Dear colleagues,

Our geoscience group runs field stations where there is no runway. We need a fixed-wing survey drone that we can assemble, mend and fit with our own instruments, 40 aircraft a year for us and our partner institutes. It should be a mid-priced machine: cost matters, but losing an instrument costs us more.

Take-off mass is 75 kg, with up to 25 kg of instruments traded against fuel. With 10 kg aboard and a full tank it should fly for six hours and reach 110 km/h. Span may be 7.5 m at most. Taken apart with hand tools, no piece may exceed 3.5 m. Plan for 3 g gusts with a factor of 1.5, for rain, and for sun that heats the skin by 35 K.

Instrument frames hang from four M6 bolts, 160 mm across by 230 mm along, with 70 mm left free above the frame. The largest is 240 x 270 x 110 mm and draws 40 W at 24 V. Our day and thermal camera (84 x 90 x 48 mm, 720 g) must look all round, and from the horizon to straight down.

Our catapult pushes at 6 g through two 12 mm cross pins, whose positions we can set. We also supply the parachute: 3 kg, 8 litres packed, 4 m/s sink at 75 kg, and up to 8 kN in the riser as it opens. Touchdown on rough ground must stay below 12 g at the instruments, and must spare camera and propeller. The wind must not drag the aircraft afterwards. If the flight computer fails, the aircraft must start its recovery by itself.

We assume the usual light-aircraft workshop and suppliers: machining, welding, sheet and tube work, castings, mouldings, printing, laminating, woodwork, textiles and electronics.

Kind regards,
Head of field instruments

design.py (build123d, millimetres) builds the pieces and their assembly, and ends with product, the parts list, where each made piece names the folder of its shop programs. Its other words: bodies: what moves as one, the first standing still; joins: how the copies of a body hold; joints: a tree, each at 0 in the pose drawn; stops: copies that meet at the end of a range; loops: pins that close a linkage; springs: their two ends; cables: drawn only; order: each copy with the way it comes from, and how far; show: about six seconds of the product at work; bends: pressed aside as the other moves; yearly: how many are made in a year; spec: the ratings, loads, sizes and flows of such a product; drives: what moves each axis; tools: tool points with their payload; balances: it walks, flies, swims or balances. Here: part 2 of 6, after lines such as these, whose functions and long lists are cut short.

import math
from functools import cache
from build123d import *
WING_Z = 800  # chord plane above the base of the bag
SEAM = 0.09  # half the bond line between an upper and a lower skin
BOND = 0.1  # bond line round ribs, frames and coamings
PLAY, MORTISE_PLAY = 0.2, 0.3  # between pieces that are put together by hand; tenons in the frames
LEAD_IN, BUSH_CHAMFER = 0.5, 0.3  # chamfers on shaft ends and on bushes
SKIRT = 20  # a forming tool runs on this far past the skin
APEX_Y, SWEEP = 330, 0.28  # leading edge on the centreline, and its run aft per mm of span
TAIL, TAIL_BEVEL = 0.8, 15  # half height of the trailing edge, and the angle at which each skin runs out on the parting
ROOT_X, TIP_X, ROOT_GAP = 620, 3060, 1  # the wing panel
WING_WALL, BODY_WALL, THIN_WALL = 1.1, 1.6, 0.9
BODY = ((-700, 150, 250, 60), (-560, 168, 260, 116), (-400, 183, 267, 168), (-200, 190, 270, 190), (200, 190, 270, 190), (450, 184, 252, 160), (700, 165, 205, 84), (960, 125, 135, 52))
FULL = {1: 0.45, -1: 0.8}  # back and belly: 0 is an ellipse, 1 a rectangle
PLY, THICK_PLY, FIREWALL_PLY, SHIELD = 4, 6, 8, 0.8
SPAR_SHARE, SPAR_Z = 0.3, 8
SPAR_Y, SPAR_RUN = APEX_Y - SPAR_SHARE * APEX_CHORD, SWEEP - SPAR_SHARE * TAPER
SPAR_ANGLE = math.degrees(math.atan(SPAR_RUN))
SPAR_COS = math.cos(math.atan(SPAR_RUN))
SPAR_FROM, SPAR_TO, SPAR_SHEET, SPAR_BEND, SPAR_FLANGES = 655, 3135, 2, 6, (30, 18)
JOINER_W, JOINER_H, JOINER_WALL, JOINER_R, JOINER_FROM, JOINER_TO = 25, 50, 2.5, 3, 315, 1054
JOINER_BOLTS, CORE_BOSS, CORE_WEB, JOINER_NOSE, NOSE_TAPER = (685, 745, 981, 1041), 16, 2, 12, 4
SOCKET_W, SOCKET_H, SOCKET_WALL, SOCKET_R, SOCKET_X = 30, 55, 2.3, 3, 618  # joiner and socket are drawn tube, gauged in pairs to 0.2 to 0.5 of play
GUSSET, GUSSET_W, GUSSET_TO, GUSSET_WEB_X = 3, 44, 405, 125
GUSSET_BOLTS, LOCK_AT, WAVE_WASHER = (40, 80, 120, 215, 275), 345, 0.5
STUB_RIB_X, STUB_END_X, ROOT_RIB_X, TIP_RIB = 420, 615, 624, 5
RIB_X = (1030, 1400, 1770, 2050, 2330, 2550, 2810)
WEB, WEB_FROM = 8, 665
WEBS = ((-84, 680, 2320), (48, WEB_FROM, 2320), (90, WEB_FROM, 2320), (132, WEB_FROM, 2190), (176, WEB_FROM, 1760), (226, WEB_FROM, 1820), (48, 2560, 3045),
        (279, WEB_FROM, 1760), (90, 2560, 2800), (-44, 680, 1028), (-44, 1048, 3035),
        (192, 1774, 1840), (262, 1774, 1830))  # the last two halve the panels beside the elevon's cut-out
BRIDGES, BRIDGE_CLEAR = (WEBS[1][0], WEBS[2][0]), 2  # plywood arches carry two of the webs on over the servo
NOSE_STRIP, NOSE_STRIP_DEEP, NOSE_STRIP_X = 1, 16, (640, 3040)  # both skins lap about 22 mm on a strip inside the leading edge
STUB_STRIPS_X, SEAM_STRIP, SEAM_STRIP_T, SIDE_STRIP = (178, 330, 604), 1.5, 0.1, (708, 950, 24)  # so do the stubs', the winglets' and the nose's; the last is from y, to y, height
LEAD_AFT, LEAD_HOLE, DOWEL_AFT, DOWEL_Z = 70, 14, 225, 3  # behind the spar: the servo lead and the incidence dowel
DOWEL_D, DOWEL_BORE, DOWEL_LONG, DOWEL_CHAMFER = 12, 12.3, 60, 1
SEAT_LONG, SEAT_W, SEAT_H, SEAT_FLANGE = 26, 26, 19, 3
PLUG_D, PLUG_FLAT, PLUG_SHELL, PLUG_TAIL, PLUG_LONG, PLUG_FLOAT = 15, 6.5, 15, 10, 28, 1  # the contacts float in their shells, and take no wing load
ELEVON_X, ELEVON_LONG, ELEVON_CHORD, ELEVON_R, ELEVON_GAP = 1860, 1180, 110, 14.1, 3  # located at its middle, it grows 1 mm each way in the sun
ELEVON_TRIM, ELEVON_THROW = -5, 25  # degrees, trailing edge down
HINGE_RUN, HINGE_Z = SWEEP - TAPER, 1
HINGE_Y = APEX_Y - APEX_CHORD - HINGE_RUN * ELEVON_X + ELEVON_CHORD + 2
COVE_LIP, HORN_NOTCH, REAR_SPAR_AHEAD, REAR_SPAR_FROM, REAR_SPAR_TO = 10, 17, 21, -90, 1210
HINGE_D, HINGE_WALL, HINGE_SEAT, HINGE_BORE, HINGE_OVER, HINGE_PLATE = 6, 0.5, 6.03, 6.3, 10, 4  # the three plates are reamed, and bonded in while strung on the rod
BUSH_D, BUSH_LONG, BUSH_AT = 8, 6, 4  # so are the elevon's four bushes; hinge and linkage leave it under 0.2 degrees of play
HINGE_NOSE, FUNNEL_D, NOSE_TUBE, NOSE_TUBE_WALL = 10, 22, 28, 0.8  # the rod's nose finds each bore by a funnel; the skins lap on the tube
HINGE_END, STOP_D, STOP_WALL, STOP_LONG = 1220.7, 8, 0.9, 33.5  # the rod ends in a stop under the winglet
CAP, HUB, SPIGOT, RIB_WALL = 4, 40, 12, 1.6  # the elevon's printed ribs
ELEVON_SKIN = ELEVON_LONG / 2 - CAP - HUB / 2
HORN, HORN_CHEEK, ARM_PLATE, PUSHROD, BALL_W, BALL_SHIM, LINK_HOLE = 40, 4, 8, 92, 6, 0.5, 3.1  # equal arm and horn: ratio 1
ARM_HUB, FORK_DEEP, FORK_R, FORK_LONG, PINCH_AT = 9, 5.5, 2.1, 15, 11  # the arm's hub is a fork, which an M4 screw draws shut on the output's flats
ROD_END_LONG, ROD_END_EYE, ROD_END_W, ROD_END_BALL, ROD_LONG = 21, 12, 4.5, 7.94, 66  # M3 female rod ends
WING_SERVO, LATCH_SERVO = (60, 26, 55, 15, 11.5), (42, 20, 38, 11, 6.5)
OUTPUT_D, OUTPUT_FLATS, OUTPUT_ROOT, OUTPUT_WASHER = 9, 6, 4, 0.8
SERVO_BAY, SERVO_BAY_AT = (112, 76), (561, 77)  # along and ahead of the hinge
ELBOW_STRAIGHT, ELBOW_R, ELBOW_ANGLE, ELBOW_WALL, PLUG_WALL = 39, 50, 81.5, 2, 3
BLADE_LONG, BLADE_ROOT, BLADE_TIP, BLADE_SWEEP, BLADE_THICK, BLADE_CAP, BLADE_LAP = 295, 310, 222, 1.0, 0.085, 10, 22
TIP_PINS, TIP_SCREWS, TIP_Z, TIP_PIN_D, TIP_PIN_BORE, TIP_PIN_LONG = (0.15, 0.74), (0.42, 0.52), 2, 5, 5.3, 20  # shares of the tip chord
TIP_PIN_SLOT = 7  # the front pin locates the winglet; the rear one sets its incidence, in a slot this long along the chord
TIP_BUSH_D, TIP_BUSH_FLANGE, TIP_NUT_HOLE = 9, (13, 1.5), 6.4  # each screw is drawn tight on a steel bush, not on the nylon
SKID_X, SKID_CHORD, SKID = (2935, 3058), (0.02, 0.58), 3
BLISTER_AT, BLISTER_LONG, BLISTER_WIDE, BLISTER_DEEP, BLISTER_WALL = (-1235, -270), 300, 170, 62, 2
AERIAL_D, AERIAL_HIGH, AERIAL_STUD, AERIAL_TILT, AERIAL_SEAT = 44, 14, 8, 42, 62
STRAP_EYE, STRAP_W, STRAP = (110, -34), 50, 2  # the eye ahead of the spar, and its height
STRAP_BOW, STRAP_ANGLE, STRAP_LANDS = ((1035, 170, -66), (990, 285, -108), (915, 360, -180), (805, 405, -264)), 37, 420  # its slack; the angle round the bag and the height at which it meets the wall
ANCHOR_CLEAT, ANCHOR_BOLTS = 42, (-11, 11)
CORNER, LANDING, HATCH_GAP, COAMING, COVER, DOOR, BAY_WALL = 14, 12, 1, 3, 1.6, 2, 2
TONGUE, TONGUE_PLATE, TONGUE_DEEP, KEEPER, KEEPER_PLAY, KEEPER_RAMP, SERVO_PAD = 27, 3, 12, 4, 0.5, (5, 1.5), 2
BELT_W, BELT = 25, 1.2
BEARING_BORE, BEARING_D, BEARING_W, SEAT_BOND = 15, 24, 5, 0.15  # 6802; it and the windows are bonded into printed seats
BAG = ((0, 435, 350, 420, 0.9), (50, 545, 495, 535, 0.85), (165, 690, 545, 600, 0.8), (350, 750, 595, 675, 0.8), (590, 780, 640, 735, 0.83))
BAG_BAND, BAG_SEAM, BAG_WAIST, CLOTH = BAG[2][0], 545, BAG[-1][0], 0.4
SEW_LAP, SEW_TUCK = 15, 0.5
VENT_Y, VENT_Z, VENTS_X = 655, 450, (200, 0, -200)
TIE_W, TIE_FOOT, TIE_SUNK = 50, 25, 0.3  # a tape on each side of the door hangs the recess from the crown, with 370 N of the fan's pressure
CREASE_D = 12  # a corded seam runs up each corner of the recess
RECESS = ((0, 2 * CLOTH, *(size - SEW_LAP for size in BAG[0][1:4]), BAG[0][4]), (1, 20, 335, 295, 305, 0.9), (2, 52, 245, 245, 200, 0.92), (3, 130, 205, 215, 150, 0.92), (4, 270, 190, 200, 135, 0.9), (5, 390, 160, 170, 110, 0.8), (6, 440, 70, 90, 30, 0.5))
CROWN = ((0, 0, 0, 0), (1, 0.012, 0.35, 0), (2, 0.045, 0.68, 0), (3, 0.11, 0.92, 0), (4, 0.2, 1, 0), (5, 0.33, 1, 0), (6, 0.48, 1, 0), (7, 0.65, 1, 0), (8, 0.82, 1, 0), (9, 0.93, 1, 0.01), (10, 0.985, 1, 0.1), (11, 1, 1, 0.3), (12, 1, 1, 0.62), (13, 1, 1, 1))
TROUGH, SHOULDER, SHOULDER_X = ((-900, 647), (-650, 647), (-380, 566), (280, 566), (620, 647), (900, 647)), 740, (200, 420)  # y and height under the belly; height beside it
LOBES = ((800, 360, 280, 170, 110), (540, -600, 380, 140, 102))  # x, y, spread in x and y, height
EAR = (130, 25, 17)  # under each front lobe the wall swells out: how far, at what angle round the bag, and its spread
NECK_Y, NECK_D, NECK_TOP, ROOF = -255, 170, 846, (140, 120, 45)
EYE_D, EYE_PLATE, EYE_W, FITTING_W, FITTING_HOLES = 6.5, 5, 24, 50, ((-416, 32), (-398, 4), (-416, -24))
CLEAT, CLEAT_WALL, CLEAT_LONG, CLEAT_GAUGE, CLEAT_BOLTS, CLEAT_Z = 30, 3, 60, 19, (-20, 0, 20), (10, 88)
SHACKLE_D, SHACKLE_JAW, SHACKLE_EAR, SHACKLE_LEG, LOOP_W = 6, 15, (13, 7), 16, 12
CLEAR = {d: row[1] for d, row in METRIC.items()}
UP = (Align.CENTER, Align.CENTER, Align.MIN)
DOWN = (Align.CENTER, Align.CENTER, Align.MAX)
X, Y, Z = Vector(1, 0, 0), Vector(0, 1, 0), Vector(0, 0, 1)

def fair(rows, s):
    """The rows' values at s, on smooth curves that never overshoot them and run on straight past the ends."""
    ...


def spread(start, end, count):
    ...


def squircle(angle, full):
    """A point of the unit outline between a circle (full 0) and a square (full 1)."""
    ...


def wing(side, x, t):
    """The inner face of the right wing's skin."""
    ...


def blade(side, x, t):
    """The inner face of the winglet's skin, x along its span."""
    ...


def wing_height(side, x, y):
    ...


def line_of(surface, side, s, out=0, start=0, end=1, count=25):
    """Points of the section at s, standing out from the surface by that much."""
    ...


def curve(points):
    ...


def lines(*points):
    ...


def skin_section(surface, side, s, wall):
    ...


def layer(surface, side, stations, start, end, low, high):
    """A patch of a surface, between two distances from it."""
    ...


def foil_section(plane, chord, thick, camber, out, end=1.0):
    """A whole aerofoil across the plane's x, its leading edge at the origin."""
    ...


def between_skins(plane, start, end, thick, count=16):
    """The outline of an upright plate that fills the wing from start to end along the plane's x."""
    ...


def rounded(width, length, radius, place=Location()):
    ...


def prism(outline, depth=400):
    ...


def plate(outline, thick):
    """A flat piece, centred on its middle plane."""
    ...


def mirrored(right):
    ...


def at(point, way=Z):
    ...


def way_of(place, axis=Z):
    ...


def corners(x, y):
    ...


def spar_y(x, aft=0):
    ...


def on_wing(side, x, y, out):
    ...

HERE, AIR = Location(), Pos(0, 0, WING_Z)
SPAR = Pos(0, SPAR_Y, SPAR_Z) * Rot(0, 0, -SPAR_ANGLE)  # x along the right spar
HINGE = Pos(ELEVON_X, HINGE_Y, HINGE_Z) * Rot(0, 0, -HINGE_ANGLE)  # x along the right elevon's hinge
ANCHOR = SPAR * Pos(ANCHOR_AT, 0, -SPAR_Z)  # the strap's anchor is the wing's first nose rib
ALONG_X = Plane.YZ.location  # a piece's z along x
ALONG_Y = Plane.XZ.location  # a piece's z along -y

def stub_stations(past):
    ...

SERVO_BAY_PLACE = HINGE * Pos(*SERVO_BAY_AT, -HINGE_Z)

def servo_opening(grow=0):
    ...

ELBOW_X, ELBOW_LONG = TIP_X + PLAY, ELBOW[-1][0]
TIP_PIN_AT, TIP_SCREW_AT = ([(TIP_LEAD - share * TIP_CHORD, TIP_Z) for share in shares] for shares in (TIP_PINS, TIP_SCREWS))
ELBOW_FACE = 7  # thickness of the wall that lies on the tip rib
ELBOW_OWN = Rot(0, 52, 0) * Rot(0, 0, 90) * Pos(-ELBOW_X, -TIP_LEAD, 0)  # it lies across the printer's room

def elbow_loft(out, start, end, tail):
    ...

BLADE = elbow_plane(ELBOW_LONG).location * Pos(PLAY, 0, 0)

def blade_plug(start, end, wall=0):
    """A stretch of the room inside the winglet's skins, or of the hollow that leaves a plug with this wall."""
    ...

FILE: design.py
def winglet_elbow():
    with BuildPart() as elbow:
        add(elbow_loft(WING_WALL, 0, ELBOW_LONG, 1))
        add(elbow_loft(WING_WALL - ELBOW_WALL, ELBOW_FACE, ELBOW_LONG - 3, 0.93), mode=Mode.SUBTRACT)
        add(blade_plug(-1, BLADE_LAP).moved(BLADE))
        add(blade_plug(-5, BLADE_LAP + 1, PLUG_WALL).moved(BLADE), mode=Mode.SUBTRACT)
        with Locations(*[ALONG_X * Pos(y, z, ELBOW_X) for y, z in TIP_PIN_AT]):
            Cylinder(6, TIP_PIN_LONG - 2, align=UP)
        with BuildSketch(Plane.YZ.offset(ELBOW_X)):
            with Locations(TIP_PIN_AT[0]):
                Circle(TIP_PIN_BORE / 2)
            with Locations(TIP_PIN_AT[1]):
                SlotOverall(TIP_PIN_SLOT, TIP_PIN_BORE)
        extrude(amount=TIP_PIN_LONG - TIP_RIB + 1, mode=Mode.SUBTRACT)
        with Locations(*[ALONG_X * Pos(y, z, ELBOW_X) for y, z in TIP_SCREW_AT]):
            Cylinder(TIP_BUSH_D / 2 + SEAT_BOND, 20, mode=Mode.SUBTRACT)
            with Locations((0, 0, ELBOW_FACE)):
                Cylinder(TIP_BUSH_FLANGE[0] / 2 + 0.5, 120, align=UP, mode=Mode.SUBTRACT)  # way for bush, screw and key
    return elbow.part


def flanged_bush(bore, d, long, flange):
    with BuildPart() as bush:
        Cylinder(flange[0] / 2, flange[1], align=UP)
        Cylinder(d / 2, long, align=DOWN)
        chamfer(bush.edges().filter_by(GeomType.CIRCLE).sort_by(Axis.Z)[0], BUSH_CHAMFER)
        Cylinder(bore / 2, 2 * (long + flange[1]), mode=Mode.SUBTRACT)
    return bush.part


def make_winglet_bush():
    return flanged_bush(CLEAR[5], TIP_BUSH_D, ELBOW_FACE, TIP_BUSH_FLANGE)


def make_right_winglet_elbow():
    with BuildPart() as elbow:
        add(winglet_elbow().solid().moved(ELBOW_OWN))
    return elbow.part


def make_left_winglet_elbow():
    return mirrored(make_right_winglet_elbow())


def winglet_skin(side):
    with BuildPart() as skin:
        add(Solid.make_loft([skin_section(blade, side, x, THIN_WALL) for x in (0, BLADE_LONG)], ruled=True))
    return skin.part


def make_winglet_skin_a():
    return winglet_skin(1)


def make_winglet_skin_b():
    return winglet_skin(-1)


def make_winglet_cap():
    base = BLADE_LONG + PLAY
    with BuildPart() as cap:
        sections = []
        for rise, size in ((0, 1), (0.45, 0.9), (0.8, 0.62), (1, 0.3)):
            x = base + rise * BLADE_CAP
            back = 14 * rise**2
            sections.append(foil_section(Plane((x, -BLADE_SWEEP * x - back, 0)), BLADE_TIP - back - 3 * rise, BLADE_THICK * size, 0, THIN_WALL))
        add(Solid.make_loft(sections))
        add(blade_plug(BLADE_LONG - SPIGOT, base + 0.5))
        add(blade_plug(BLADE_LONG - SPIGOT - 1, base + 3, RIB_WALL), mode=Mode.SUBTRACT)
    return cap.part


def make_right_tip_skid():
    with BuildPart() as skid:
        add(layer(wing, -1, SKID_X, *(math.sqrt(u) for u in SKID_CHORD), WING_WALL + BOND, WING_WALL + SKID))
    return skid.part


def make_left_tip_skid():
    return mirrored(make_right_tip_skid())


def nose_section(surface, x, end, out, wall=0):
    """Round the inside of a leading edge at x, as far back as t = end: a strip with that wall, or solid."""
    def round_nose(out):
        upper, lower = (line_of(surface, side, x, out, 0, end, 9) for side in (1, -1))
        return [*lower[:0:-1], Vector(x, upper[0].Y, 0), *upper[1:]]

    outer, inner = round_nose(out), round_nose(out - wall)
    if not wall:
        return Wire([curve(outer), *lines(outer[-1], outer[0])])
    return Wire([curve(outer), *lines(outer[-1], inner[-1]), curve(inner), *lines(inner[0], outer[0])])


LEAD_EDGE = Plane((0, APEX_Y, 0), (1, -SWEEP, 0), (SWEEP, 1, 0))  # x along the right wing's leading edge, z forward
NOSE_STRIP_ENDS = [x * math.hypot(1, SWEEP) for x in NOSE_STRIP_X]


def nose_loft_of_wing(end, out, wall=0):
    return LEAD_EDGE.to_local_coords(Solid.make_loft([nose_section(wing, x, end, out, wall) for x in (ROOT_X, TIP_X)], ruled=True))


def make_right_nose_strip():
    with BuildPart() as strip:
        add(nose_loft_of_wing(0.26, -BOND, NOSE_STRIP))
        with Locations((NOSE_STRIP_ENDS[0], 0, -NOSE_STRIP_DEEP)):
            Box(NOSE_STRIP_ENDS[1] - NOSE_STRIP_ENDS[0], 100, 50, align=(Align.MIN, Align.CENTER, Align.MIN), mode=Mode.INTERSECT)
    return strip.part


def make_left_nose_strip():
    return mirrored(make_right_nose_strip())


def stub_strip(start, end):
    with BuildPart() as strip:
        add(Solid.make_loft([nose_section(wing, x, SEAM_STRIP_T, -1.5 * BOND, SEAM_STRIP) for x in stub_stations(SKIRT)]))
        split(bisect_by=Plane.YZ.offset(start))
        split(bisect_by=Plane.YZ.offset(end), keep=Keep.BOTTOM)
    return strip.part


def make_right_inner_strip():
    return stub_strip(STUB_STRIPS_X[0], STUB_STRIPS_X[1] - PLAY)


def make_right_outer_strip():
    return stub_strip(*STUB_STRIPS_X[1:])


def make_left_inner_strip():
    return mirrored(make_right_inner_strip())


def make_left_outer_strip():
    return mirrored(make_right_outer_strip())


def make_winglet_strip():
    with BuildPart() as strip:
        add(Solid.make_loft([nose_section(blade, x, 1.3 * SEAM_STRIP_T, -BOND) for x in (BLADE_LAP + 1, BLADE_LONG - SPIGOT - 1)], ruled=True))
    return strip.part


def make_side_strip():
    """Backs the seam between shoulder and lower shell, ahead of the stub."""
    rear, front, high = SIDE_STRIP
    sections = []
    for y in spread(rear, front, 6):
        half = fair(BODY, y)[0] - BOND
        outer = [Vector(half * (1 - (1 - FULL[-1]) * (z / fair(BODY, y)[2]) ** 2 / 2), y, z) for z in spread(-high / 2, high / 2, 5)]
        inner = [point - X * SEAM_STRIP for point in outer]
        sections.append(Wire([curve(outer), *lines(outer[-1], inner[-1]), curve(inner), *lines(inner[0], outer[0])]))
    with BuildPart() as strip:
        add(Solid.make_loft(sections))
    return strip.part


BLISTER = Pos(*BLISTER_AT, -12)
AERIAL = BLISTER * Pos(-12, -25, 0) * Rot(0, 180 + AERIAL_TILT, 0) * Pos(0, 0, AERIAL_SEAT)


def blister_loft(wall):
    sections = []
    for angle in spread(0, math.radians(82), 9):
        with BuildSketch(Plane.XY.offset(-(BLISTER_DEEP - wall) * math.sin(angle))) as section:
            Ellipse((BLISTER_WIDE / 2 - wall) * math.cos(angle), (BLISTER_LONG / 2 - wall) * math.cos(angle))
        sections.append(section.sketch.wire())
    return Solid.make_loft(sections).moved(BLISTER * Pos(0, 0, 4))


def make_aerial_blister():
    with BuildPart() as blister:
        add(blister_loft(0))
        add(blister_loft(BLISTER_WALL), mode=Mode.SUBTRACT)
        with Locations(BLISTER):  # bonding flange
            with BuildSketch(Plane(BLISTER).offset(4)):
                Ellipse(BLISTER_WIDE / 2 + 6, BLISTER_LONG / 2 + 6)
                Ellipse(BLISTER_WIDE / 2 - 8, BLISTER_LONG / 2 - 8, mode=Mode.SUBTRACT)
        flange = extrude(amount=-30, mode=Mode.PRIVATE)
        stations = (-BLISTER_AT[0] - 110, -BLISTER_AT[0] + 110)
        add(flange.intersect(layer(wing, -1, stations, 0.2, 0.99, -3, WING_WALL + BLISTER_WALL).mirror(Plane.YZ)))
        add(layer(wing, -1, stations, 0.22, 0.98, -20, WING_WALL + BOND).mirror(Plane.YZ), mode=Mode.SUBTRACT)
        with Locations(AERIAL):  # flat seat for the aerial
            Cylinder(AERIAL_D / 2 + 1, 14, align=DOWN)
            Cylinder(AERIAL_D / 2 + 0.5, 30, align=UP, mode=Mode.SUBTRACT)
            Cylinder(AERIAL_STUD / 2 + 0.2, 40, mode=Mode.SUBTRACT)
            with Locations((0, 0, -3)):
                Cylinder(AERIAL_D / 2 - 2, 20, align=DOWN, mode=Mode.SUBTRACT)
    return blister.part


def make_aerial():
    with BuildPart() as aerial:
        Cylinder(AERIAL_D / 2, AERIAL_HIGH, align=UP)
        fillet(aerial.edges().sort_by(Axis.Z)[-1], 8)
        Cylinder(AERIAL_STUD / 2, 12, align=DOWN)
    return aerial.part


# ---------------------------------------------------------------- elevons

def elevon_outline(out, tail=ELEVON_CHORD - THIN_WALL):
    """The upper half of the elevon's section (y forward, z up), standing out from the skin's inner face."""
    reach, heel = math.hypot(ELEVON_CHORD - THIN_WALL, TAIL), Vector(THIN_WALL - ELEVON_CHORD, SEAM + TAIL)
    angle = math.atan2(TAIL, heel.X) - math.acos(ELEVON_R / reach)
    normal, centre = Vector(math.cos(angle), math.sin(angle)), Vector(0, SEAM)
    nose, shoulder = centre + X * (ELEVON_R + out), centre + normal * (ELEVON_R + out)
    end = heel + normal * out
    with BuildSketch() as half:
        with BuildLine():
            RadiusArc(nose, shoulder, -(ELEVON_R + out))
            if out > 0:
                Line(shoulder, end)
                RadiusArc(end, heel - X * out, -out)
                Polyline(heel - X * out, (heel.X - out, SEAM), nose)
            else:
                end = shoulder + (end - shoulder) * ((-tail - shoulder.X) / (end.X - shoulder.X))
                Polyline(shoulder, end, (end.X, SEAM), nose)
        make_face()
    return half.sketch


def elevon_section(out, tail=ELEVON_CHORD - THIN_WALL):
    half = elevon_outline(out, tail)
    box = half.bounding_box()
    with BuildSketch() as section:
        add(half)
        mirror(about=Plane.XZ)
        with Locations((box.center().X, 0)):
            Rectangle(box.size.X, 2 * SEAM)
    return section.sketch


def make_elevon_skin():
    with BuildPart() as skin:
        with BuildSketch(Plane.YZ):
            add(elevon_outline(THIN_WALL))
            add(elevon_outline(0), mode=Mode.SUBTRACT)
        extrude(amount=ELEVON_SKIN / 2, both=True)
    return skin.part


def elevon_pocket():
    with BuildSketch() as pocket:
        add(elevon_section(-RIB_WALL, 84))
        Circle(FUNNEL_D / 2 + RIB_WALL + 1, mode=Mode.SUBTRACT)
    return pocket.sketch.faces().sort_by(SortBy.AREA)[-1]


def funnel(x, way, deep=SPIGOT):
    """Leads the hinge rod from a spigot's face at x into the bore behind it."""
    with BuildPart() as cone:
        with Locations(at((x, 0, 0), X * way)):
            Cone(HINGE_BORE / 2 - BOND, FUNNEL_D / 2, deep, align=DOWN)
    return cone.part


def make_elevon_tube():
    return ring(NOSE_TUBE - 2 * NOSE_TUBE_WALL, NOSE_TUBE, ELEVON_SKIN - 2 * SPIGOT - 2)


def make_elevon_end_rib():
    with BuildPart() as rib:
        with BuildSketch(Plane.YZ):
            add(elevon_section(THIN_WALL))
        extrude(amount=CAP - PLAY)
        with BuildSketch(Plane.YZ):
            add(elevon_section(-BOND, 98))
        extrude(amount=CAP + SPIGOT)
        with BuildSketch(Plane.YZ.offset(2)):
            add(elevon_pocket())
        extrude(amount=CAP + SPIGOT, mode=Mode.SUBTRACT)
        add(funnel(CAP + SPIGOT, 1, CAP + SPIGOT - BUSH_LONG - 1), mode=Mode.SUBTRACT)
        with Locations(ALONG_X):
            Cylinder(HINGE_BORE / 2, 60, mode=Mode.SUBTRACT)
            Cylinder(BUSH_D / 2 + BOND, BUSH_LONG, align=UP, mode=Mode.SUBTRACT)
    return rib.part


def make_elevon_hub():
    with BuildPart() as hub:
        with BuildSketch(Plane.YZ):
            add(elevon_section(THIN_WALL))
        extrude(amount=HUB / 2 - PLAY, both=True)
        with BuildSketch(Plane.YZ):
            add(elevon_section(-BOND, 98))
        extrude(amount=HUB / 2 + SPIGOT, both=True)
        for hand in (1, -1):
            with BuildSketch(Plane.YZ.offset(hand * (BALL_W / 2 + HORN_CHEEK))):
                add(elevon_pocket())
            extrude(amount=hand * HUB, mode=Mode.SUBTRACT)
        with BuildSketch(Plane.YZ):  # the horn
            Polygon((5, -10), (-36, -8), (-4.5, -HORN - 3), (5, -HORN), align=None)
            with Locations((0, -HORN)):
                Circle(6)
        extrude(amount=BALL_W / 2 + HORN_CHEEK, both=True)
        with BuildSketch(Plane.YZ):  # slot for the hinge lug and the rod end
            Polygon((-12, 30), (-12, -HORN - 10), (30, -HORN - 10), (30, 30), align=None)
        extrude(amount=BALL_W / 2 + BALL_SHIM, both=True, mode=Mode.SUBTRACT)
        with Locations(*[at((hand * BALL_W / 2, 0, -HORN), X * hand) for hand in (1, -1)]):  # bosses that clamp the ball
            Cylinder(2.7, 1, align=UP)
        for hand in (1, -1):
            with Locations(at((hand * (HINGE_PLATE / 2 + 0.3), 0, 0), X * hand)):  # thrust faces on the middle lug
                Cylinder(6, 2, align=UP)
            add(funnel(hand * (HUB / 2 + SPIGOT), hand), mode=Mode.SUBTRACT)
            with Locations(at((hand * BUSH_AT, 0, 0), X * hand)):
                Cylinder(BUSH_D / 2 + BOND, HUB, align=UP, mode=Mode.SUBTRACT)
        with Locations(ALONG_X):
            Cylinder(HINGE_BORE / 2, 100, mode=Mode.SUBTRACT)
            with Locations((0, -HORN)):
                Cylinder(LINK_HOLE / 2 + BOND, 30, mode=Mode.SUBTRACT)
    return hub.part


def make_hinge_bush():
    return ring(HINGE_SEAT, BUSH_D, BUSH_LONG)


# ---------------------------------------------------------------- landing bag

def bag_point(z, half, front, rear, full, angle):
    across, along = squircle(angle, full)
    return Vector(half * across, (front - rear) / 2 + (front + rear) / 2 * along, z)


def flank(z, angle):
    out, middle, wide = EAR
    ear = out * math.exp(-((math.degrees(math.asin(math.sin(angle))) - middle) / wide) ** 2) * (max(z - BAG_BAND, 0) / (BAG_WAIST - BAG_BAND)) ** 4
    return bag_point(z, *fair(BAG, z), angle) + Vector(math.cos(angle), math.sin(angle)) * ear


def recess(step, angle):
    return bag_point(*fair(RECESS, step), angle)


def crown(step, angle):
    if step < 0:
        return flank(BAG_WAIST + step * (BAG_WAIST - BAG_SEAM), angle) + Vector(math.cos(angle), math.sin(angle)) * SEW_TUCK * max(step / -CROWN_STEPS[1], -1)
    inward, shoulder, neck = fair(CROWN, step)
    rim = flank(BAG_WAIST, angle)
    point = rim + (Vector(NECK_D / 2 * math.cos(angle), NECK_Y + NECK_D / 2 * math.sin(angle), BAG_WAIST) - rim) * inward
    k = min(max((abs(point.X) - SHOULDER_X[0]) / (SHOULDER_X[1] - SHOULDER_X[0]), 0), 1)
    lobes = sum(high * math.exp(-((abs(point.X) - x) / wide) ** 2 - ((point.Y - y) / long) ** 2) for x, y, wide, long, high in LOBES)
    trough = fair(TROUGH, point.Y)[0]
    top = trough + k * k * (3 - 2 * k) * (SHOULDER - trough + lobes)
    return Vector(point.X, point.Y, BAG_WAIST + shoulder * (top - BAG_WAIST) + neck * (NECK_TOP - top))


def cloth_rings(surface, steps, out, count=48):
    """Rings of points on the inside of a panel of the bag, or standing out from it; they lie closest at the corners."""
    rings = []
    for s in steps:
        rings.append([])
        for even in spread(0, 2 * math.pi, count + 1)[:-1]:
            angle = even + 0.1 * math.sin(4 * even)
            normal = (surface(s, angle + 1e-4) - surface(s, angle - 1e-4)).cross(surface(s + 1e-3, angle) - surface(s - 1e-3, angle)).normalized() if out else X
            if s in (steps[0], steps[-1]):
                normal = Vector(normal.X, normal.Y) / (1 - normal.Z**2)
            rings[-1].append(surface(s, angle) + normal * out)
    return rings


def ring_edge(ring):
    return Edge.make_spline(ring, periodic=True, parameters=list(range(len(ring) + 1)))


def ring_faces(rings):
    edges = [ring_edge(ring) for ring in rings]
    return [Face.make_surface_from_curves(a, b) for a, b in zip(edges, edges[1:])]


def level_ring(row, z, inset=0):
    """A ring of the size in a row of BAG or RECESS, or a hem's width inside it, laid at a height."""
    return cloth_rings(lambda s, angle: bag_point(s, *(size - inset for size in row[-4:-1]), row[-1], angle), [z], 0)[0]


def wall_loft(out):
    """What the wall encloses."""
    return Solid.make_loft([Wire([ring_edge(ring)]) for ring in cloth_rings(flank, WALL_STEPS, CLOTH + out)])


def sleeved(solid, out, end=VENT_Y):
    """With the same of the vents' sleeves."""
    return solid.fuse(*(Solid.make_cylinder(NECK_D / 2 + out, end, Plane((x, 0, VENT_Z), z_dir=Y)) for x in VENTS_X))


def gores(rings, pattern):
    """Flat gores between rings of points; each fold takes the shorter diagonal of the pattern's rings."""
    faces = []
    for a, b, p, q in zip(rings, rings[1:], pattern, pattern[1:]):
        for k in range(len(a)):
            quad = [a[k - 1], b[k - 1], b[k], a[k]]
            if (p[k - 1] - q[k]).length > (p[k] - q[k - 1]).length:
                quad = quad[1:] + quad[:1]
            faces += [Face(Wire.make_polygon(gore)) for gore in (quad[:3], [*quad[2:], quad[0]])]
    return faces


def cloth_panel(faces):
    with BuildPart() as panel:
        add(Solid(Shell(faces)), clean=False)
    return panel.part


BASE_STEPS = [BAG_BAND * k**1.5 for k in spread(0, 1, 10)]
WALL_STEPS = spread(BAG_BAND, BAG_SEAM + SEW_LAP, 9)
RECESS_STEPS = spread(0, RECESS[-1][0], 16)
CROWN_STEPS, CROWN_GORES = [-1, SEW_LAP / (BAG_WAIST - BAG_SEAM) - 1, *spread(0, 11, 18), CROWN[-1][0]], 96


def base_rings(out):
    """From the hem that lies under the liner's, up to the lap inside the wall."""
    return [level_ring(BAG[0], CLOTH - out, SEW_LAP), level_ring(BAG[0], CLOTH - out), *cloth_rings(flank, [*BASE_STEPS, BAG_BAND + SEW_LAP], out)[1:]]


def liner_rings(out):
    """From the hem on the base's, up to the hem under the roof."""
    low, high = RECESS[0][1] + out, RECESS[-1][1] + out
    return [level_ring(BAG[0], low), level_ring(RECESS[0], low), *cloth_rings(recess, RECESS_STEPS, out)[1:-1], level_ring(RECESS[-1], high), level_ring(RECESS[-1], high, SEW_LAP)]


def make_bag_wear_base():
    inner, outer = base_rings(0), base_rings(CLOTH)
    return cloth_panel(ring_faces(inner + outer[::-1] + inner[:1]))


def make_bag_wall():
    """It laps outside base and crown."""
    with BuildPart() as wall:
        add(sleeved(wall_loft(CLOTH), CLOTH), clean=False)
        add(sleeved(wall_loft(0), 0), mode=Mode.SUBTRACT, clean=False)
    return wall.part


def make_bag_liner():
    inner, outer = liner_rings(-CLOTH), liner_rings(0)
    return cloth_panel(ring_faces(inner + outer[::-1] + inner[:1]))


def make_bag_crown():
    # The cloth that gathers round the belly and wing roots lies in small flat gores
    inner, outer = (cloth_rings(crown, CROWN_STEPS, out, CROWN_GORES) for out in (0, CLOTH))
    return cloth_panel(gores(inner + outer[::-1] + inner[:1], inner + inner[::-1] + inner[:1]))


def make_recess_roof():
    return plate(rounded(*ROOF), CLOTH)


ROOF_AT = Pos(0, (RECESS[-1][3] - RECESS[-1][4]) / 2, RECESS[-1][1] + CLOTH)
TIE_HEEL, TIE_KNEE = (recess(step, 0) - X * TIE_SUNK for step in RECESS_STEPS[-4:-2])


def make_recess_tie():
    """Sewn up the recess's shoulder, and under the crown."""
    heel, knee, top = (TIE_HEEL.X, TIE_HEEL.Z), (TIE_KNEE.X, TIE_KNEE.Z), fair(TROUGH, TIE_KNEE.Y)[0]
    with BuildPart() as tie:
        with BuildSketch(Plane.XZ):
            Polygon(heel, (heel[0] + BELT, heel[1] + BELT), (knee[0] + BELT, knee[1] + BELT), (knee[0] + BELT, top - BELT), (knee[0] + TIE_FOOT, top - BELT), (knee[0] + TIE_FOOT, top), (knee[0], top), knee, align=None)
        extrude(amount=TIE_W / 2, both=True)
    return tie.part


def seam_cord(corner):
    """The cord of a seam that runs up one corner of the recess; the stitching pulls its back flat on the cloth."""
    angle, sections = math.radians(45 + 90 * corner), []
    for step in RECESS_STEPS[5:-4]:
        across = (recess(step, angle + 1e-4) - recess(step, angle - 1e-4)).normalized() * CREASE_D / 2
        inward = (recess(step + 1e-3, angle) - recess(step - 1e-3, angle)).cross(across).normalized()
        foot = recess(step, angle) + inward * CLOTH
        sections.append(Wire([Edge.make_three_point_arc(foot - across, foot + inward * 0.6 * CREASE_D, foot + across), *lines(foot + across, foot - across)]))
    with BuildPart() as cord:
        add(Solid.make_loft(sections, ruled=True))
    return cord.part


def make_front_right_seam():
    return seam_cord(0)


def make_front_left_seam():
    return seam_cord(1)


def make_rear_left_seam():
    return seam_cord(2)


def make_rear_right_seam():
    return seam_cord(3)


def make_right_bag_strap():
    """Webbing from its shackle, where it is folded to a narrow eye, to the bag's base; it lies loose on the wall, and only its last 130 mm are sewn."""
    angle, neck = math.radians(STRAP_ANGLE), eye_neck(STRAP_SHACKLE)

    def section(point, wide, way, width=STRAP_W):
        return Wire.make_rect(width, STRAP, Plane(point, wide - way * wide.dot(way), way))

    def on_bag(z):
        wide, way = (flank(z, angle - 0.01) - flank(z, angle + 0.01)).normalized(), (flank(z - 1, angle) - flank(z + 1, angle)).normalized()
        return flank(z, angle) - Z * WING_Z + wide.cross(way).normalized() * (CLOTH + STRAP / 2 + (z >= BAG_BAND) * (CLOTH + 0.5)), wide, way

    lying = [on_bag(z) for z in (*spread(STRAP_LANDS, BAG_BAND, 8), *BASE_STEPS[-2:1:-1])]
    (point, wide, way), across = lying[0], way_of(STRAP_SHACKLE, X)
    path = Edge.make_spline([neck, neck + way_of(STRAP_SHACKLE) * 10, *STRAP_BOW, point - way * 10, point])
    slack = [section(path @ k, across + (wide - across) * k, path % k, min(LOOP_W + 400 * k, STRAP_W)) for k in spread(0, 1, 21)[:-1]]
    with BuildPart() as strap:
        add(Solid.make_loft([*slack, *(section(*place) for place in lying)], ruled=True))
        add(sewn_eye().moved(STRAP_SHACKLE))
    return strap.part


def make_left_bag_strap():
    return mirrored(make_right_bag_strap())

# ---------------------------------------------------------------- wing structure, all

def spar_flange(along):
    return SPAR_FLANGES[0] + (SPAR_FLANGES[1] - SPAR_FLANGES[0]) * (along - SPAR_FROM) / (SPAR_TO - SPAR_FROM)


def spar_edges(along):
    """Top and bottom of the spar channel at that distance along it, in the spar's own axes."""
    spots = [(SPAR * Pos(along, y, 0)).position for y in (SPAR_FACE - SPAR_BEND - SPAR_SHEET, SPAR_FACE - spar_flange(along))]
    return [side * (min(side * wing_height(side, p.X, p.Y) for p in spots) - BOND / 2) - SPAR_Z for side in (1, -1)]


SPAR_FACE = JOINER_W / 2 + SPAR_SHEET  # front of the web
SPAR_ROOT, SPAR_TIP = ([round(z, 1) - math.copysign(0.05, z) for z in spar_edges(along)] for along in (SPAR_FROM, SPAR_TO))


def spar_height(along):
    k = (along - SPAR_FROM) / (SPAR_TO - SPAR_FROM)
    return [root + (tip - root) * k for root, tip in zip(SPAR_ROOT, SPAR_TIP)]


def make_right_spar():
    sections = []
    for along in (SPAR_FROM, SPAR_TO):
        (top, bottom), flange = spar_height(along), spar_flange(along)
        with BuildSketch(Plane.YZ.offset(along)) as channel:
            with Locations((SPAR_FACE - flange, (top + bottom) / 2)):
                RectangleRounded(2 * flange, top - bottom, SPAR_BEND + SPAR_SHEET)
                RectangleRounded(2 * (flange - SPAR_SHEET), top - bottom - 2 * SPAR_SHEET, SPAR_BEND, mode=Mode.SUBTRACT)
                Rectangle(100, 100, align=(Align.MIN, Align.CENTER), mode=Mode.INTERSECT)
        sections.append(channel.sketch)
    with BuildPart() as spar:
        loft(sections, ruled=True)
        with Locations(*[Pos(along, SPAR_FACE, 0) * ALONG_Y for along in JOINER_BOLTS]):
            Cylinder(CLEAR[5] / 2, 8, mode=Mode.SUBTRACT)
    return spar.part


def make_left_spar():
    return mirrored(make_right_spar())


def box_tube(width, height, wall, radius):
    with BuildSketch(Plane.YZ) as section:
        RectangleRounded(width, height, radius)
        RectangleRounded(width - 2 * wall, height - 2 * wall, radius - wall, mode=Mode.SUBTRACT)
    return section.sketch


def make_wing_joiner():
    with BuildPart() as joiner:
        extrude(box_tube(JOINER_W, JOINER_H, JOINER_WALL, JOINER_R), amount=JOINER_TO - JOINER_FROM)
        with Locations(*[Pos(along - JOINER_FROM, 0, 0) * ALONG_Y for along in JOINER_BOLTS]):
            Cylinder(CLEAR[5] / 2, 40, mode=Mode.SUBTRACT)
        with Locations((LOCK_AT - JOINER_FROM, 0, 0)):
            Cylinder(CLEAR[6] / 2, 80, mode=Mode.SUBTRACT)
    return joiner.part


def tube_core(width, height, bolts, hole, upright):
    """Slides into a box tube, with a boss round each bolt that keeps it from crushing the tube."""
    width, height = width - MORTISE_PLAY, height - MORTISE_PLAY
    grip, across = (height, width) if upright else (width, height)
    with BuildPart() as core:
        with Locations(*[(along, 0, 0) for along in bolts]):
            Box(CORE_WEB, width - 2 * (not upright), height - 2 * upright)
        with Locations(Pos((bolts[0] + bolts[-1]) / 2, 0, 0) * (HERE if upright else ALONG_Y)):
            Box(bolts[-1] - bolts[0], min(across, CORE_BOSS - 2), CORE_WEB)
        with Locations(*[Pos(along, 0, 0) * (HERE if upright else ALONG_Y) for along in bolts]):
            Cylinder(CORE_BOSS / 2, grip)
            Cylinder(hole / 2, grip, mode=Mode.SUBTRACT)
    return core.part


JOINER_INSIDE = (JOINER_W - 2 * JOINER_WALL, JOINER_H - 2 * JOINER_WALL)


def make_joiner_core():
    return tube_core(*JOINER_INSIDE, [along - JOINER_FROM for along in JOINER_BOLTS], CLEAR[5], False)


def make_socket_core():
    with BuildPart() as core:
        add(tube_core(SOCKET_W - 2 * SOCKET_WALL, SOCKET_H - 2 * SOCKET_WALL, GUSSET_BOLTS, CLEAR[6], True))
        with Locations((GUSSET_BOLTS[-1] + CORE_BOSS / 2 - 3, 0, 0)):  # the joiner's nose stops on this post
            Box(JOINER_FROM - JOINER_NOSE - BOND - GUSSET_BOLTS[-1] - CORE_BOSS / 2 + 3, 10, 20, align=(Align.MIN, Align.CENTER, Align.CENTER))
    return core.part


def make_joiner_nose():
    """Leads the joiner into its socket, and fills it where the wing lock passes."""
    lock = LOCK_AT - JOINER_FROM
    with BuildPart() as nose:
        for x, less in ((0, 0), (-JOINER_NOSE, 2 * NOSE_TAPER)):
            with BuildSketch(Plane.YZ.offset(x)):
                RectangleRounded(JOINER_W - less, JOINER_H - less, JOINER_R)
        loft()
        with BuildSketch(Plane.YZ):
            RectangleRounded(*(size - MORTISE_PLAY for size in JOINER_INSIDE), 1)
        extrude(amount=lock + CORE_BOSS / 2)
        with BuildSketch(Plane.XZ):
            with Locations((lock / 2 - 6, 0)):
                RectangleRounded(lock - 4, JOINER_H - 20, 4)
        extrude(amount=JOINER_W, both=True, mode=Mode.SUBTRACT)
        with Locations((lock, 0, 0)):
            Cylinder(CLEAR[6] / 2 + PLAY, JOINER_H, mode=Mode.SUBTRACT)
    return nose.part


SOCKET_LONG = round(SOCKET_X / SPAR_COS)


def make_spar_socket():
    with BuildPart() as socket:
        extrude(box_tube(SOCKET_W, SOCKET_H, SOCKET_WALL, SOCKET_R).moved(Pos(-20, 0, 0)), amount=SOCKET_LONG + 40)
        for along, keep in ((PLAY, Keep.TOP), (SOCKET_LONG, Keep.BOTTOM)):  # both ends are mitred to run fore and aft
            split(bisect_by=Plane((along, 0, 0), z_dir=(1, SPAR_RUN, 0)), keep=keep)
        with Locations(*[(along, 0, 0) for along in (*GUSSET_BOLTS, LOCK_AT)]):
            Cylinder(CLEAR[6] / 2, 80, mode=Mode.SUBTRACT)
    return socket.part


CLINCH_HOLE, CLINCH_SHANK = 8.75, 8.7  # reamed; the nuts are of the hardened kind, for sheet up to 90 HRB


def gusset(lock_hole):
    def spot(along, across=0):
        return (SPAR * Pos(along, across, -SPAR_Z)).position

    with BuildSketch() as outline:
        rear = spar_y(GUSSET_WEB_X, GUSSET_W / 2)
        Polygon((0, rear), (GUSSET_WEB_X, rear), spot(GUSSET_TO, -GUSSET_W / 2), spot(GUSSET_TO, GUSSET_W / 2), (0, spar_y(0, -GUSSET_W / 2)), align=None)
        with Locations(*[spot(along) for along in GUSSET_BOLTS]):
            Circle(CLEAR[6] / 2, mode=Mode.SUBTRACT)
        with Locations(spot(LOCK_AT)):
            Circle(lock_hole / 2, mode=Mode.SUBTRACT)
        mirror(about=Plane.YZ)
        fillet(outline.vertices().filter_by(lambda v: abs(v.X) > GUSSET_TO - GUSSET_W / 2), 6)
    return plate(outline.sketch, GUSSET)


def make_upper_gusset():
    return gusset(CLINCH_HOLE)


def make_lower_gusset():
    return gusset(CLEAR[6])


def rib_plane(x):
    return Plane.YZ.offset(x)


def lead_edge(x):
    return wing(1, x, 0.11).Y


def tail_edge(x):
    return wing(1, x, 0.97).Y


def hinge_y(x, ahead=0):
    return HINGE_Y - HINGE_RUN * (x - ELEVON_X) + ahead * math.hypot(1, HINGE_RUN)


def lightening(plane, start, end, rim=9):
    """A rounded window in a rib between two places along its chord."""
    ends = [plane.from_local_coords((along, 0, 0)) for along in (start, end)]
    heights = [[wing_height(side, p.X, p.Y) for p in ends] for side in (1, -1)]
    top, bottom = min(heights[0]) - rim, max(heights[1]) + rim
    return rounded(round(abs(end - start)), round(top - bottom), min(round(top - bottom) / 2 - 1, round(abs(end - start)) / 2 - 1, 10), Pos((start + end) / 2, (top + bottom) / 2))


def slanted(width, thick, play=PLAY):
    """The width of a square-cut hole that passes something lying along the spar."""
    return width / SPAR_COS + thick * SPAR_RUN + play


def joint_rib(x, thick, width, height, seats):
    with BuildSketch() as outline:
        add(between_skins(rib_plane(x), lead_edge(x + thick / 2), tail_edge(x), thick))
        with Locations((spar_y(x), SPAR_Z)):
            Rectangle(slanted(width, thick), height + PLAY, mode=Mode.SUBTRACT)
        if seats:
            with Locations(*[(spar_y(x, aft), DOWEL_Z) for aft in (LEAD_AFT, DOWEL_AFT)]):
                Rectangle(SEAT_W + PLAY, SEAT_H + PLAY, mode=Mode.SUBTRACT)
        else:
            with Locations((spar_y(x, LEAD_AFT), DOWEL_Z)):
                Circle(LEAD_HOLE / 2 + 3, mode=Mode.SUBTRACT)
        add(lightening(rib_plane(x), spar_y(x, 105), spar_y(x, 190), 11), mode=Mode.SUBTRACT)
        add(lightening(rib_plane(x), spar_y(x, -45), spar_y(x, -105), 11), mode=Mode.SUBTRACT)
    return plate(outline.sketch, thick)


def make_stub_rib():
    return joint_rib(STUB_RIB_X, THICK_PLY, SOCKET_W, SOCKET_H, False)


def make_stub_end_rib():
    return joint_rib(STUB_END_X, THICK_PLY, SOCKET_W, SOCKET_H, True)


def make_root_rib():
    return joint_rib(ROOT_RIB_X, THICK_PLY, JOINER_W, JOINER_H, True)


def seat_block():
    with BuildPart() as seat:
        with Locations((-THICK_PLY / 2, 0, 0)):
            Box(SEAT_LONG, SEAT_W, SEAT_H, align=(Align.MIN, Align.CENTER, Align.CENTER))
        with Locations(((THICK_PLY + SEAT_FLANGE) / 2, 0, 0)):
            Box(SEAT_FLANGE, SEAT_W + 18, SEAT_H + 6)
    return seat.part


SEAT_AXIS = Rot(0, 0, -SPAR_ANGLE) * ALONG_X


def make_dowel_seat():
    """Holds the incidence dowel in line with the spar."""
    with BuildPart() as seat:
        add(seat_block())
        with Locations(SEAT_AXIS):
            Cylinder(DOWEL_BORE / 2, 100, mode=Mode.SUBTRACT)
    return seat.part


def plug_shell(grow=0):
    """The outside of either half of the wing's plug, from the middle of the joint; its flat clocks it."""
    with BuildPart() as shell:
        with BuildSketch(Plane.XY.offset(PLUG_SHELL)):
            Circle(PLUG_D / 2 + grow)
            with Locations((PLUG_FLAT + grow, 0)):
                Rectangle(PLUG_D, 2 * PLUG_D, align=(Align.MAX, Align.CENTER), mode=Mode.INTERSECT)
        extrude(amount=PLUG_FLOAT / 2 - PLUG_SHELL - 40 * grow)
        with Locations((0, 0, PLUG_SHELL)):
            Cylinder(PLUG_TAIL / 2 + grow, PLUG_LONG - PLUG_SHELL + 40 * grow, align=UP)
    return shell.part


def make_plug_seat():
    with BuildPart() as seat:
        add(seat_block())
        add(plug_shell(SEAT_BOND).moved(SEAT_AXIS * Pos(0, 0, (STUB_END_X - ROOT_RIB_X) / 2 / SPAR_COS)), mode=Mode.SUBTRACT)
    return seat.part


def make_incidence_dowel():
    with BuildPart() as dowel:
        Cylinder(DOWEL_D / 2, DOWEL_LONG)
        chamfer(dowel.edges().filter_by(GeomType.CIRCLE), DOWEL_CHAMFER)
    return dowel.part


def nose_rib_place(x):
    """Square to the spar, so that the rib stands flat on its web."""
    return SPAR * Pos(x / SPAR_COS, 0, -SPAR_Z) * ALONG_X


def web_place(aft):
    """Upright, and parallel to the spar."""
    return SPAR * Pos(0, -aft, -SPAR_Z) * ALONG_Y


def web_crossings(web):
    """Where a web crosses ribs: the rib's x, the distance along the web, and the height at which their half laps meet."""
    aft, start, end = web
    for x in RIB_X:
        along = x / SPAR_COS + max(aft, 0) * SPAR_RUN
        point = (SPAR * Pos(along, -aft, 0)).position
        if start < x < end:
            yield x, along, round((wing_height(1, point.X, point.Y) + wing_height(-1, point.X, point.Y)) / 2)


def web_slots(x, nose):
    """The half laps in a nose or rear rib, open upward."""
    wide = WEB + PLAY if nose else slanted(WEB, PLY)
    return [Face.make_rect(wide, 60).moved(Pos(-web[0] if nose else spar_y(x, web[0]), z + 30)) for web in WEBS for rib_x, _, z in web_crossings(web) if rib_x == x and (web[0] < 0) == nose]


def foam_web(web):
    aft, start, end = web
    with BuildSketch() as outline:
        add(between_skins(Plane(web_place(aft)), *(x / SPAR_COS + aft * SPAR_RUN for x in (start, end)), WEB))
        for _, along, z in web_crossings(web):
            with Locations((along, z + PLAY)):
                Rectangle(EYE_PLATE + 2 * PLAY if aft < 0 else slanted(PLY, WEB), 60, align=(Align.CENTER, Align.MAX), mode=Mode.SUBTRACT)
    return plate(outline.sketch, WEB)


def make_web_1():
    return foam_web(WEBS[0])


def make_web_2():
    return foam_web(WEBS[1])


def make_web_3():
    return foam_web(WEBS[2])


def make_web_4():
    return foam_web(WEBS[3])


def make_web_5():
    return foam_web(WEBS[4])


def make_web_6():
    return foam_web(WEBS[5])


def make_web_7():
    return foam_web(WEBS[6])


def make_web_8():
    return foam_web(WEBS[7])


def make_web_9():
    return foam_web(WEBS[8])


def make_web_10():
    return foam_web(WEBS[9])


def make_web_11():
    return foam_web(WEBS[10])


def make_web_12():
    return foam_web(WEBS[11])


def make_web_13():
    return foam_web(WEBS[12])


def servo_bridge(aft):
    """From rib to rib under the upper skin, clear of the servo and its frame."""
    plane = Plane(web_place(aft))
    start, end = ((x + way * (PLY + PLAY)) / SPAR_COS + aft * SPAR_RUN for x, way in zip(RIB_X[4:6], (1, -1)))
    with BuildSketch() as outline:
        add(between_skins(plane, start, end, PLY, 6))
        with Locations((plane.to_local_coords(SERVO_BAY_PLACE.position).X, HINGE_Z + WING_SERVO[1] / 2 + BRIDGE_CLEAR)):
            RectangleRounded(SERVO_BAY[0] + 2 * LANDING, 80, 8, align=(Align.CENTER, Align.MAX), mode=Mode.SUBTRACT)
    return plate(outline.sketch, PLY)


def make_front_bridge():
    return servo_bridge(BRIDGES[0])


def make_rear_bridge():
    return servo_bridge(BRIDGES[1])


def nose_outline(place, x, thick):
    """From the nose strip to the spar."""
    plane, reach = Plane(place), 0
    for _ in range(4):
        reach -= LEAD_EDGE.to_local_coords(plane.from_local_coords((reach, 0, thick / 2))).Z + NOSE_STRIP_DEEP + PLAY
    with BuildSketch() as outline:
        add(between_skins(plane, reach, SPAR_FACE + BOND / 2, thick))
        for slot in web_slots(x, True):
            add(slot, mode=Mode.SUBTRACT)
    return outline.sketch


def nose_rib(x):
    return plate(nose_outline(nose_rib_place(x), x, PLY), PLY)


def make_strap_anchor():
    """Bonded to both skins, and bolted by its cleat to spar and joiner; its eye stands through the lower skin."""
    y, z = STRAP_EYE
    with BuildSketch() as outline:
        add(nose_outline(ANCHOR * ALONG_X, RIB_X[0], EYE_PLATE))
        Polygon((y - EYE_W / 2 - 8, 0), (y - EYE_W / 2, z), (y + EYE_W / 2, z), (y + EYE_W / 2, 0), align=None)
        with Locations(STRAP_EYE):
            Circle(EYE_W / 2)
            Circle(EYE_D / 2, mode=Mode.SUBTRACT)
        with Locations(*[(SPAR_FACE + CLEAT_GAUGE, SPAR_Z + z) for z in ANCHOR_BOLTS]):
            Circle(CLEAR[5] / 2, mode=Mode.SUBTRACT)
    return plate(outline.sketch, EYE_PLATE)


def rear_rib(x):
    """From a tongue in the spar channel to the rear spar, or inboard of it to the trailing edge."""
    heel = spar_y(x + PLY / 2, spar_flange(x / SPAR_COS) - SPAR_FACE) - PLAY
    web = spar_y(x + PLY / 2, -JOINER_W / 2) - 0.02
    end = hinge_y(x - PLY / 2, REAR_SPAR_AHEAD + PLY / 2) + 0.02 if x > ELEVON_X else tail_edge(x)
    top, bottom = (z + SPAR_Z for z in spar_height(x / SPAR_COS + 8))
    with BuildSketch() as outline:
        add(between_skins(rib_plane(x), heel, end, PLY))
        with Locations((heel - 1, (top + bottom) / 2)):
            Rectangle(web - heel + 1, top - bottom - 2 * SPAR_SHEET - PLAY, align=(Align.MIN, Align.CENTER))
        chamfer(outline.vertices().group_by(Axis.X)[-1], SPAR_BEND)
        with Locations((spar_y(x, LEAD_AFT), DOWEL_Z)):
            Circle(LEAD_HOLE / 2, mode=Mode.SUBTRACT)
        for slot in web_slots(x, False):
            add(slot, mode=Mode.SUBTRACT)
    return plate(outline.sketch, PLY)


def make_nose_rib_2():
    return nose_rib(RIB_X[1])


def make_nose_rib_3():
    return nose_rib(RIB_X[2])


def make_nose_rib_4():
    return nose_rib(RIB_X[3])


def make_nose_rib_5():
    return nose_rib(RIB_X[4])


def make_nose_rib_6():
    return nose_rib(RIB_X[5])


def make_nose_rib_7():
    return nose_rib(RIB_X[6])


def make_rear_rib_1():
    return rear_rib(RIB_X[0])


def make_rear_rib_2():
    return rear_rib(RIB_X[1])


def make_rear_rib_3():
    return rear_rib(RIB_X[2])


def make_rear_rib_4():
    return rear_rib(RIB_X[3])


def make_rear_rib_5():
    return rear_rib(RIB_X[4])


def make_rear_rib_6():
    return rear_rib(RIB_X[5])


def make_rear_rib_7():
    return rear_rib(RIB_X[6])


TIP_RIB_X = ELBOW_X - TIP_RIB / 2
HINGE_WAY = 10  # the hinge rod goes in through the tip rib


def make_tip_rib():
    with BuildSketch() as outline:
        add(between_skins(rib_plane(TIP_RIB_X), lead_edge(TIP_X), tail_edge(TIP_X), TIP_RIB))
        with Locations(*TIP_PIN_AT):  # reamed for the pins
            Circle(TIP_PIN_D / 2, mode=Mode.SUBTRACT)
        with Locations(*TIP_SCREW_AT):  # and for the clinch nuts
            Circle(TIP_NUT_HOLE / 2, mode=Mode.SUBTRACT)
        with Locations((hinge_y(TIP_RIB_X), HINGE_Z)):
            Circle(HINGE_WAY / 2, mode=Mode.SUBTRACT)
        add(lightening(rib_plane(TIP_X), TIP_PIN_AT[0][0] - 12, TIP_SCREW_AT[0][0] + 14, 7), mode=Mode.SUBTRACT)
    return plate(outline.sketch, TIP_RIB)


HINGE_PLATES = (-ELEVON_GAP - HINGE_PLATE / 2, ELEVON_LONG / 2, ELEVON_LONG + ELEVON_GAP + HINGE_PLATE / 2)
HINGE_TENON = 12
REAR_SPAR = HINGE * Pos(0, REAR_SPAR_AHEAD, 0) * ALONG_Y


def make_rear_spar():
    with BuildSketch() as outline:
        add(between_skins(Plane(REAR_SPAR), REAR_SPAR_FROM, REAR_SPAR_TO, PLY, 6))
        with Locations(*[(along, 0) for along in HINGE_PLATES]):
            Rectangle(HINGE_PLATE + PLAY, HINGE_TENON + PLAY, mode=Mode.SUBTRACT)
    return plate(outline.sketch, PLY)


def hinge_plate(along, closing):
    """Carries the hinge rod from the rear spar; at the elevon's ends it also closes the wing."""
    face = REAR_SPAR_AHEAD - PLY / 2
    with BuildSketch() as outline:
        if closing:
            add(between_skins(Plane(HINGE * Pos(along, 0, 0) * ALONG_X), face, -85, HINGE_PLATE, 8))
        else:
            Circle(8)
            Polygon((face, 13), (0, 8), (0, -8), (face, -13), align=None)
        with Locations((face, 0)):
            Rectangle(2 * PLY, HINGE_TENON)
        Circle(HINGE_SEAT / 2, mode=Mode.SUBTRACT)
        if closing:
            with Locations((-30, 0)):
                SlotOverall(30, 9, mode=Mode.SUBTRACT)
    return plate(outline.sketch, HINGE_PLATE)


def make_inner_hinge_rib():
    return hinge_plate(HINGE_PLATES[0], True)


def make_middle_hinge_lug():
    return hinge_plate(HINGE_PLATES[1], False)


def make_outer_hinge_rib():
    return hinge_plate(HINGE_PLATES[2], True)


HINGE_ROD_LONG = HINGE_END + HINGE_OVER


def make_hinge_rod():
    with BuildPart() as rod:
        Cylinder(HINGE_D / 2, HINGE_ROD_LONG)
        Cylinder(HINGE_D / 2 - HINGE_WALL, HINGE_ROD_LONG, mode=Mode.SUBTRACT)
    return rod.part


def make_hinge_nose():
    with BuildPart() as nose:
        Cone(HINGE_D / 2 - BOND, 1, HINGE_NOSE, align=UP)
        Cylinder(HINGE_D / 2 - HINGE_WALL - BOND, HINGE_NOSE, align=DOWN)
    return nose.part


def make_hinge_stop():
    """Lies between the outer hinge rib and the winglet; with the winglet off, the rod is drawn out by it."""
    return ring(STOP_D - 2 * STOP_WALL, STOP_D, STOP_LONG)


# ---------------------------------------------------------------- servos and linkage, all

def servo_holes(size):
    """Tapped holes in both broad faces: along the case, and down from its output face."""
    length, _, height, offset, _ = size
    return [(x, z) for x in (offset - 5, offset - length + 5) for z in (-6, 6 - height)]


def servo_case(size):
    length, thick, height, offset, _ = size
    with BuildPart() as case:
        with Locations((offset - length / 2, 0, 0)):
            Box(length, thick, height, align=DOWN)
        fillet(case.edges().filter_by(Axis.Z), 2)
        Cylinder(OUTPUT_D / 2 + 3, 1.5, align=UP)  # shaft seal
        Cylinder(OUTPUT_D / 2 + 0.04, 16, mode=Mode.SUBTRACT)
        with Locations(*[Pos(x, y, z) * ALONG_Y for x, z in servo_holes(size) for y in (thick / 2, -thick / 2)]):
            Cylinder(1.5, 14, mode=Mode.SUBTRACT)  # M3
    return case.part


def servo_output(size):
    with BuildPart() as output:
        with Locations((0, 0, -7.9)):
            Cylinder(OUTPUT_D / 2, size[4] + 7.9, align=UP)
        with Locations(*[(0, hand * (OUTPUT_FLATS / 2 + 2), OUTPUT_ROOT) for hand in (1, -1)]):
            Box(12, 4, 10, align=UP, mode=Mode.SUBTRACT)
        with Locations((0, 0, size[4])):
            Cylinder(2, 10, align=DOWN, mode=Mode.SUBTRACT)  # M4
    return output.part


def make_wing_servo():
    return servo_case(WING_SERVO)


def make_wing_servo_output():
    return servo_output(WING_SERVO)


def make_latch_servo():
    return servo_case(LATCH_SERVO)


def make_latch_servo_output():
    return servo_output(LATCH_SERVO)


def lever(hub, reach, tip):
    """The outline of a lever along x."""
    with BuildSketch() as outline:
        Circle(hub)
        with Locations((reach, 0)):
            Circle(tip)
        lean = (hub - tip) / reach
        side = math.sqrt(1 - lean**2)
        Polygon((hub * lean, -hub * side), (reach + tip * lean, -tip * side), (reach + tip * lean, tip * side), (hub * lean, hub * side), align=None)
    return outline.sketch


def arm_outline(stock=0):
    """The servo arm, with this much left in its fork for the mill."""
    with BuildSketch() as outline:
        add(lever(ARM_HUB, HORN, 5))
        Rectangle(2 * ARM_HUB, FORK_LONG, align=(Align.CENTER, Align.MAX))
        fillet(outline.vertices().group_by(Axis.Y)[0], 1)
        with Locations((0, FORK_DEEP - stock)):
            RectangleRounded(OUTPUT_FLATS - 2 * stock, 2 * FORK_LONG, FORK_R - stock, align=(Align.CENTER, Align.MAX), mode=Mode.SUBTRACT)
        with Locations((HORN, 0)):
            Circle(LINK_HOLE / 2, mode=Mode.SUBTRACT)
    return outline.sketch


def make_servo_arm():
    with BuildPart() as arm:
        extrude(arm_outline(), amount=ARM_PLATE / 2, both=True)
        with Locations(at((0, -PINCH_AT, 0), X)):
            Cylinder(CLEAR[4] / 2, ARM_HUB, align=DOWN, mode=Mode.SUBTRACT)
            Cylinder(2, ARM_HUB, align=UP, mode=Mode.SUBTRACT)  # M4
    return arm.part


def make_latch_tongue():
    with BuildSketch() as outline:
        add(lever(7.5, TONGUE - 5, 5))
        with BuildSketch(mode=Mode.SUBTRACT):
            Circle(OUTPUT_D / 2 + 0.05)
            Rectangle(20, OUTPUT_FLATS + 0.1, mode=Mode.INTERSECT)
    return plate(outline.sketch, TONGUE_PLATE)


def make_rod_end():
    with BuildPart() as body:
        with Locations(ALONG_Y):
            Cylinder(ROD_END_EYE / 2, ROD_END_W)
        fillet(body.edges().filter_by(GeomType.CIRCLE), ROD_END_W * 0.15)
        with Locations((0, 0, -ROD_END_LONG)):
            Cylinder(3.25, ROD_END_LONG - ROD_END_BALL / 4 - ROD_END_EYE / 4, align=UP)
        with BuildSketch(Plane.XY.offset(-ROD_END_LONG)):
            RegularPolygon(3.5, 6, major_radius=False)
        extrude(amount=3)
        with Locations((0, 0, -ROD_END_LONG)):
            Cylinder(1.5, 10, align=UP, mode=Mode.SUBTRACT)  # M3
        with Locations(*[Pos(0, way * ROD_END_W / 2, 0) * ALONG_Y for way in (1, -1)]):
            Cylinder(ROD_END_BALL * 0.35 + ROD_END_EYE * 0.15, ROD_END_W * 0.1, mode=Mode.SUBTRACT)  # the race lies a little below the eye's faces
        Sphere(ROD_END_BALL / 2 + 0.03, mode=Mode.SUBTRACT)
    return body.part


def make_rod_end_ball():
    with BuildPart() as ball:
        Sphere(ROD_END_BALL / 2)
        Box(ROD_END_BALL, BALL_W, ROD_END_BALL, mode=Mode.INTERSECT)
        with Locations(ALONG_Y):
            Cylinder(1.5, BALL_W, mode=Mode.SUBTRACT)
    return ball.part


def make_pushrod():
    with BuildPart() as rod:
        Cylinder(1.5, ROD_LONG, align=DOWN)
    return rod.part


ARM_X = ELEVON_LONG / 2 - BALL_W / 2 - BALL_SHIM - ARM_PLATE / 2
SERVO = HINGE * Pos(ARM_X - ARM_PLATE / 2 - OUTPUT_ROOT, PUSHROD, 0) * ALONG_X
ARM = SERVO * Rot(0, 0, ELEVON_TRIM - 90)
SERVO_SEAT = 3.5  # hatch under the servo's screw heads
SERVO_SCREWS = [SERVO * Pos(x, -WING_SERVO[1] / 2 - SERVO_SEAT, z) * ALONG_Y for x, z in servo_holes(WING_SERVO)]
SERVO_HATCH_SCREWS = [on_wing(-1, p.X, p.Y, 0) for p in ((SERVO_BAY_PLACE * Pos(x, y, 0)).position for x, y in corners(SERVO_BAY[0] / 2 - 7, SERVO_BAY[1] / 2 - 7))]


def servo_bay_layer(low, high):
    return layer(wing, -1, (SERVO_BAY_PLACE.position.X - 110, SERVO_BAY_PLACE.position.X + 110), 0.5, 0.88, low, high)


def coaming(patch, outer, inner, screws):
    """A frame bonded behind an opening, with a boss and an insert's hole at each of the hatch's screws."""
    with BuildPart() as frame:
        add(patch(-BOND - COAMING, -BOND))
        add(prism(outer), mode=Mode.INTERSECT)
        add(prism(inner), mode=Mode.SUBTRACT)
        with Locations(*[screw * Pos(0, 0, -3 * BOND) for screw in screws]):
            Cylinder(4.5, 8, align=DOWN)
            Cylinder(2, 20, mode=Mode.SUBTRACT)
    return frame.part


def hatch(patch, outline, screws, hole=CLEAR[3]):
    with BuildPart() as cover:
        add(patch(-0.07, COVER - 0.07))
        add(prism(outline), mode=Mode.INTERSECT)
        with Locations(*screws):
            Cylinder(hole / 2, 20, mode=Mode.SUBTRACT)
    return cover.part


def make_right_servo_frame():
    with BuildSketch() as window:
        add(rounded(SERVO_BAY[0] - 2 * LANDING - 2, SERVO_BAY[1] - 6, 4, SERVO_BAY_PLACE))
    return coaming(servo_bay_layer, servo_opening(8), window.sketch, SERVO_HATCH_SCREWS)


def make_left_servo_frame():
    return mirrored(make_right_servo_frame())
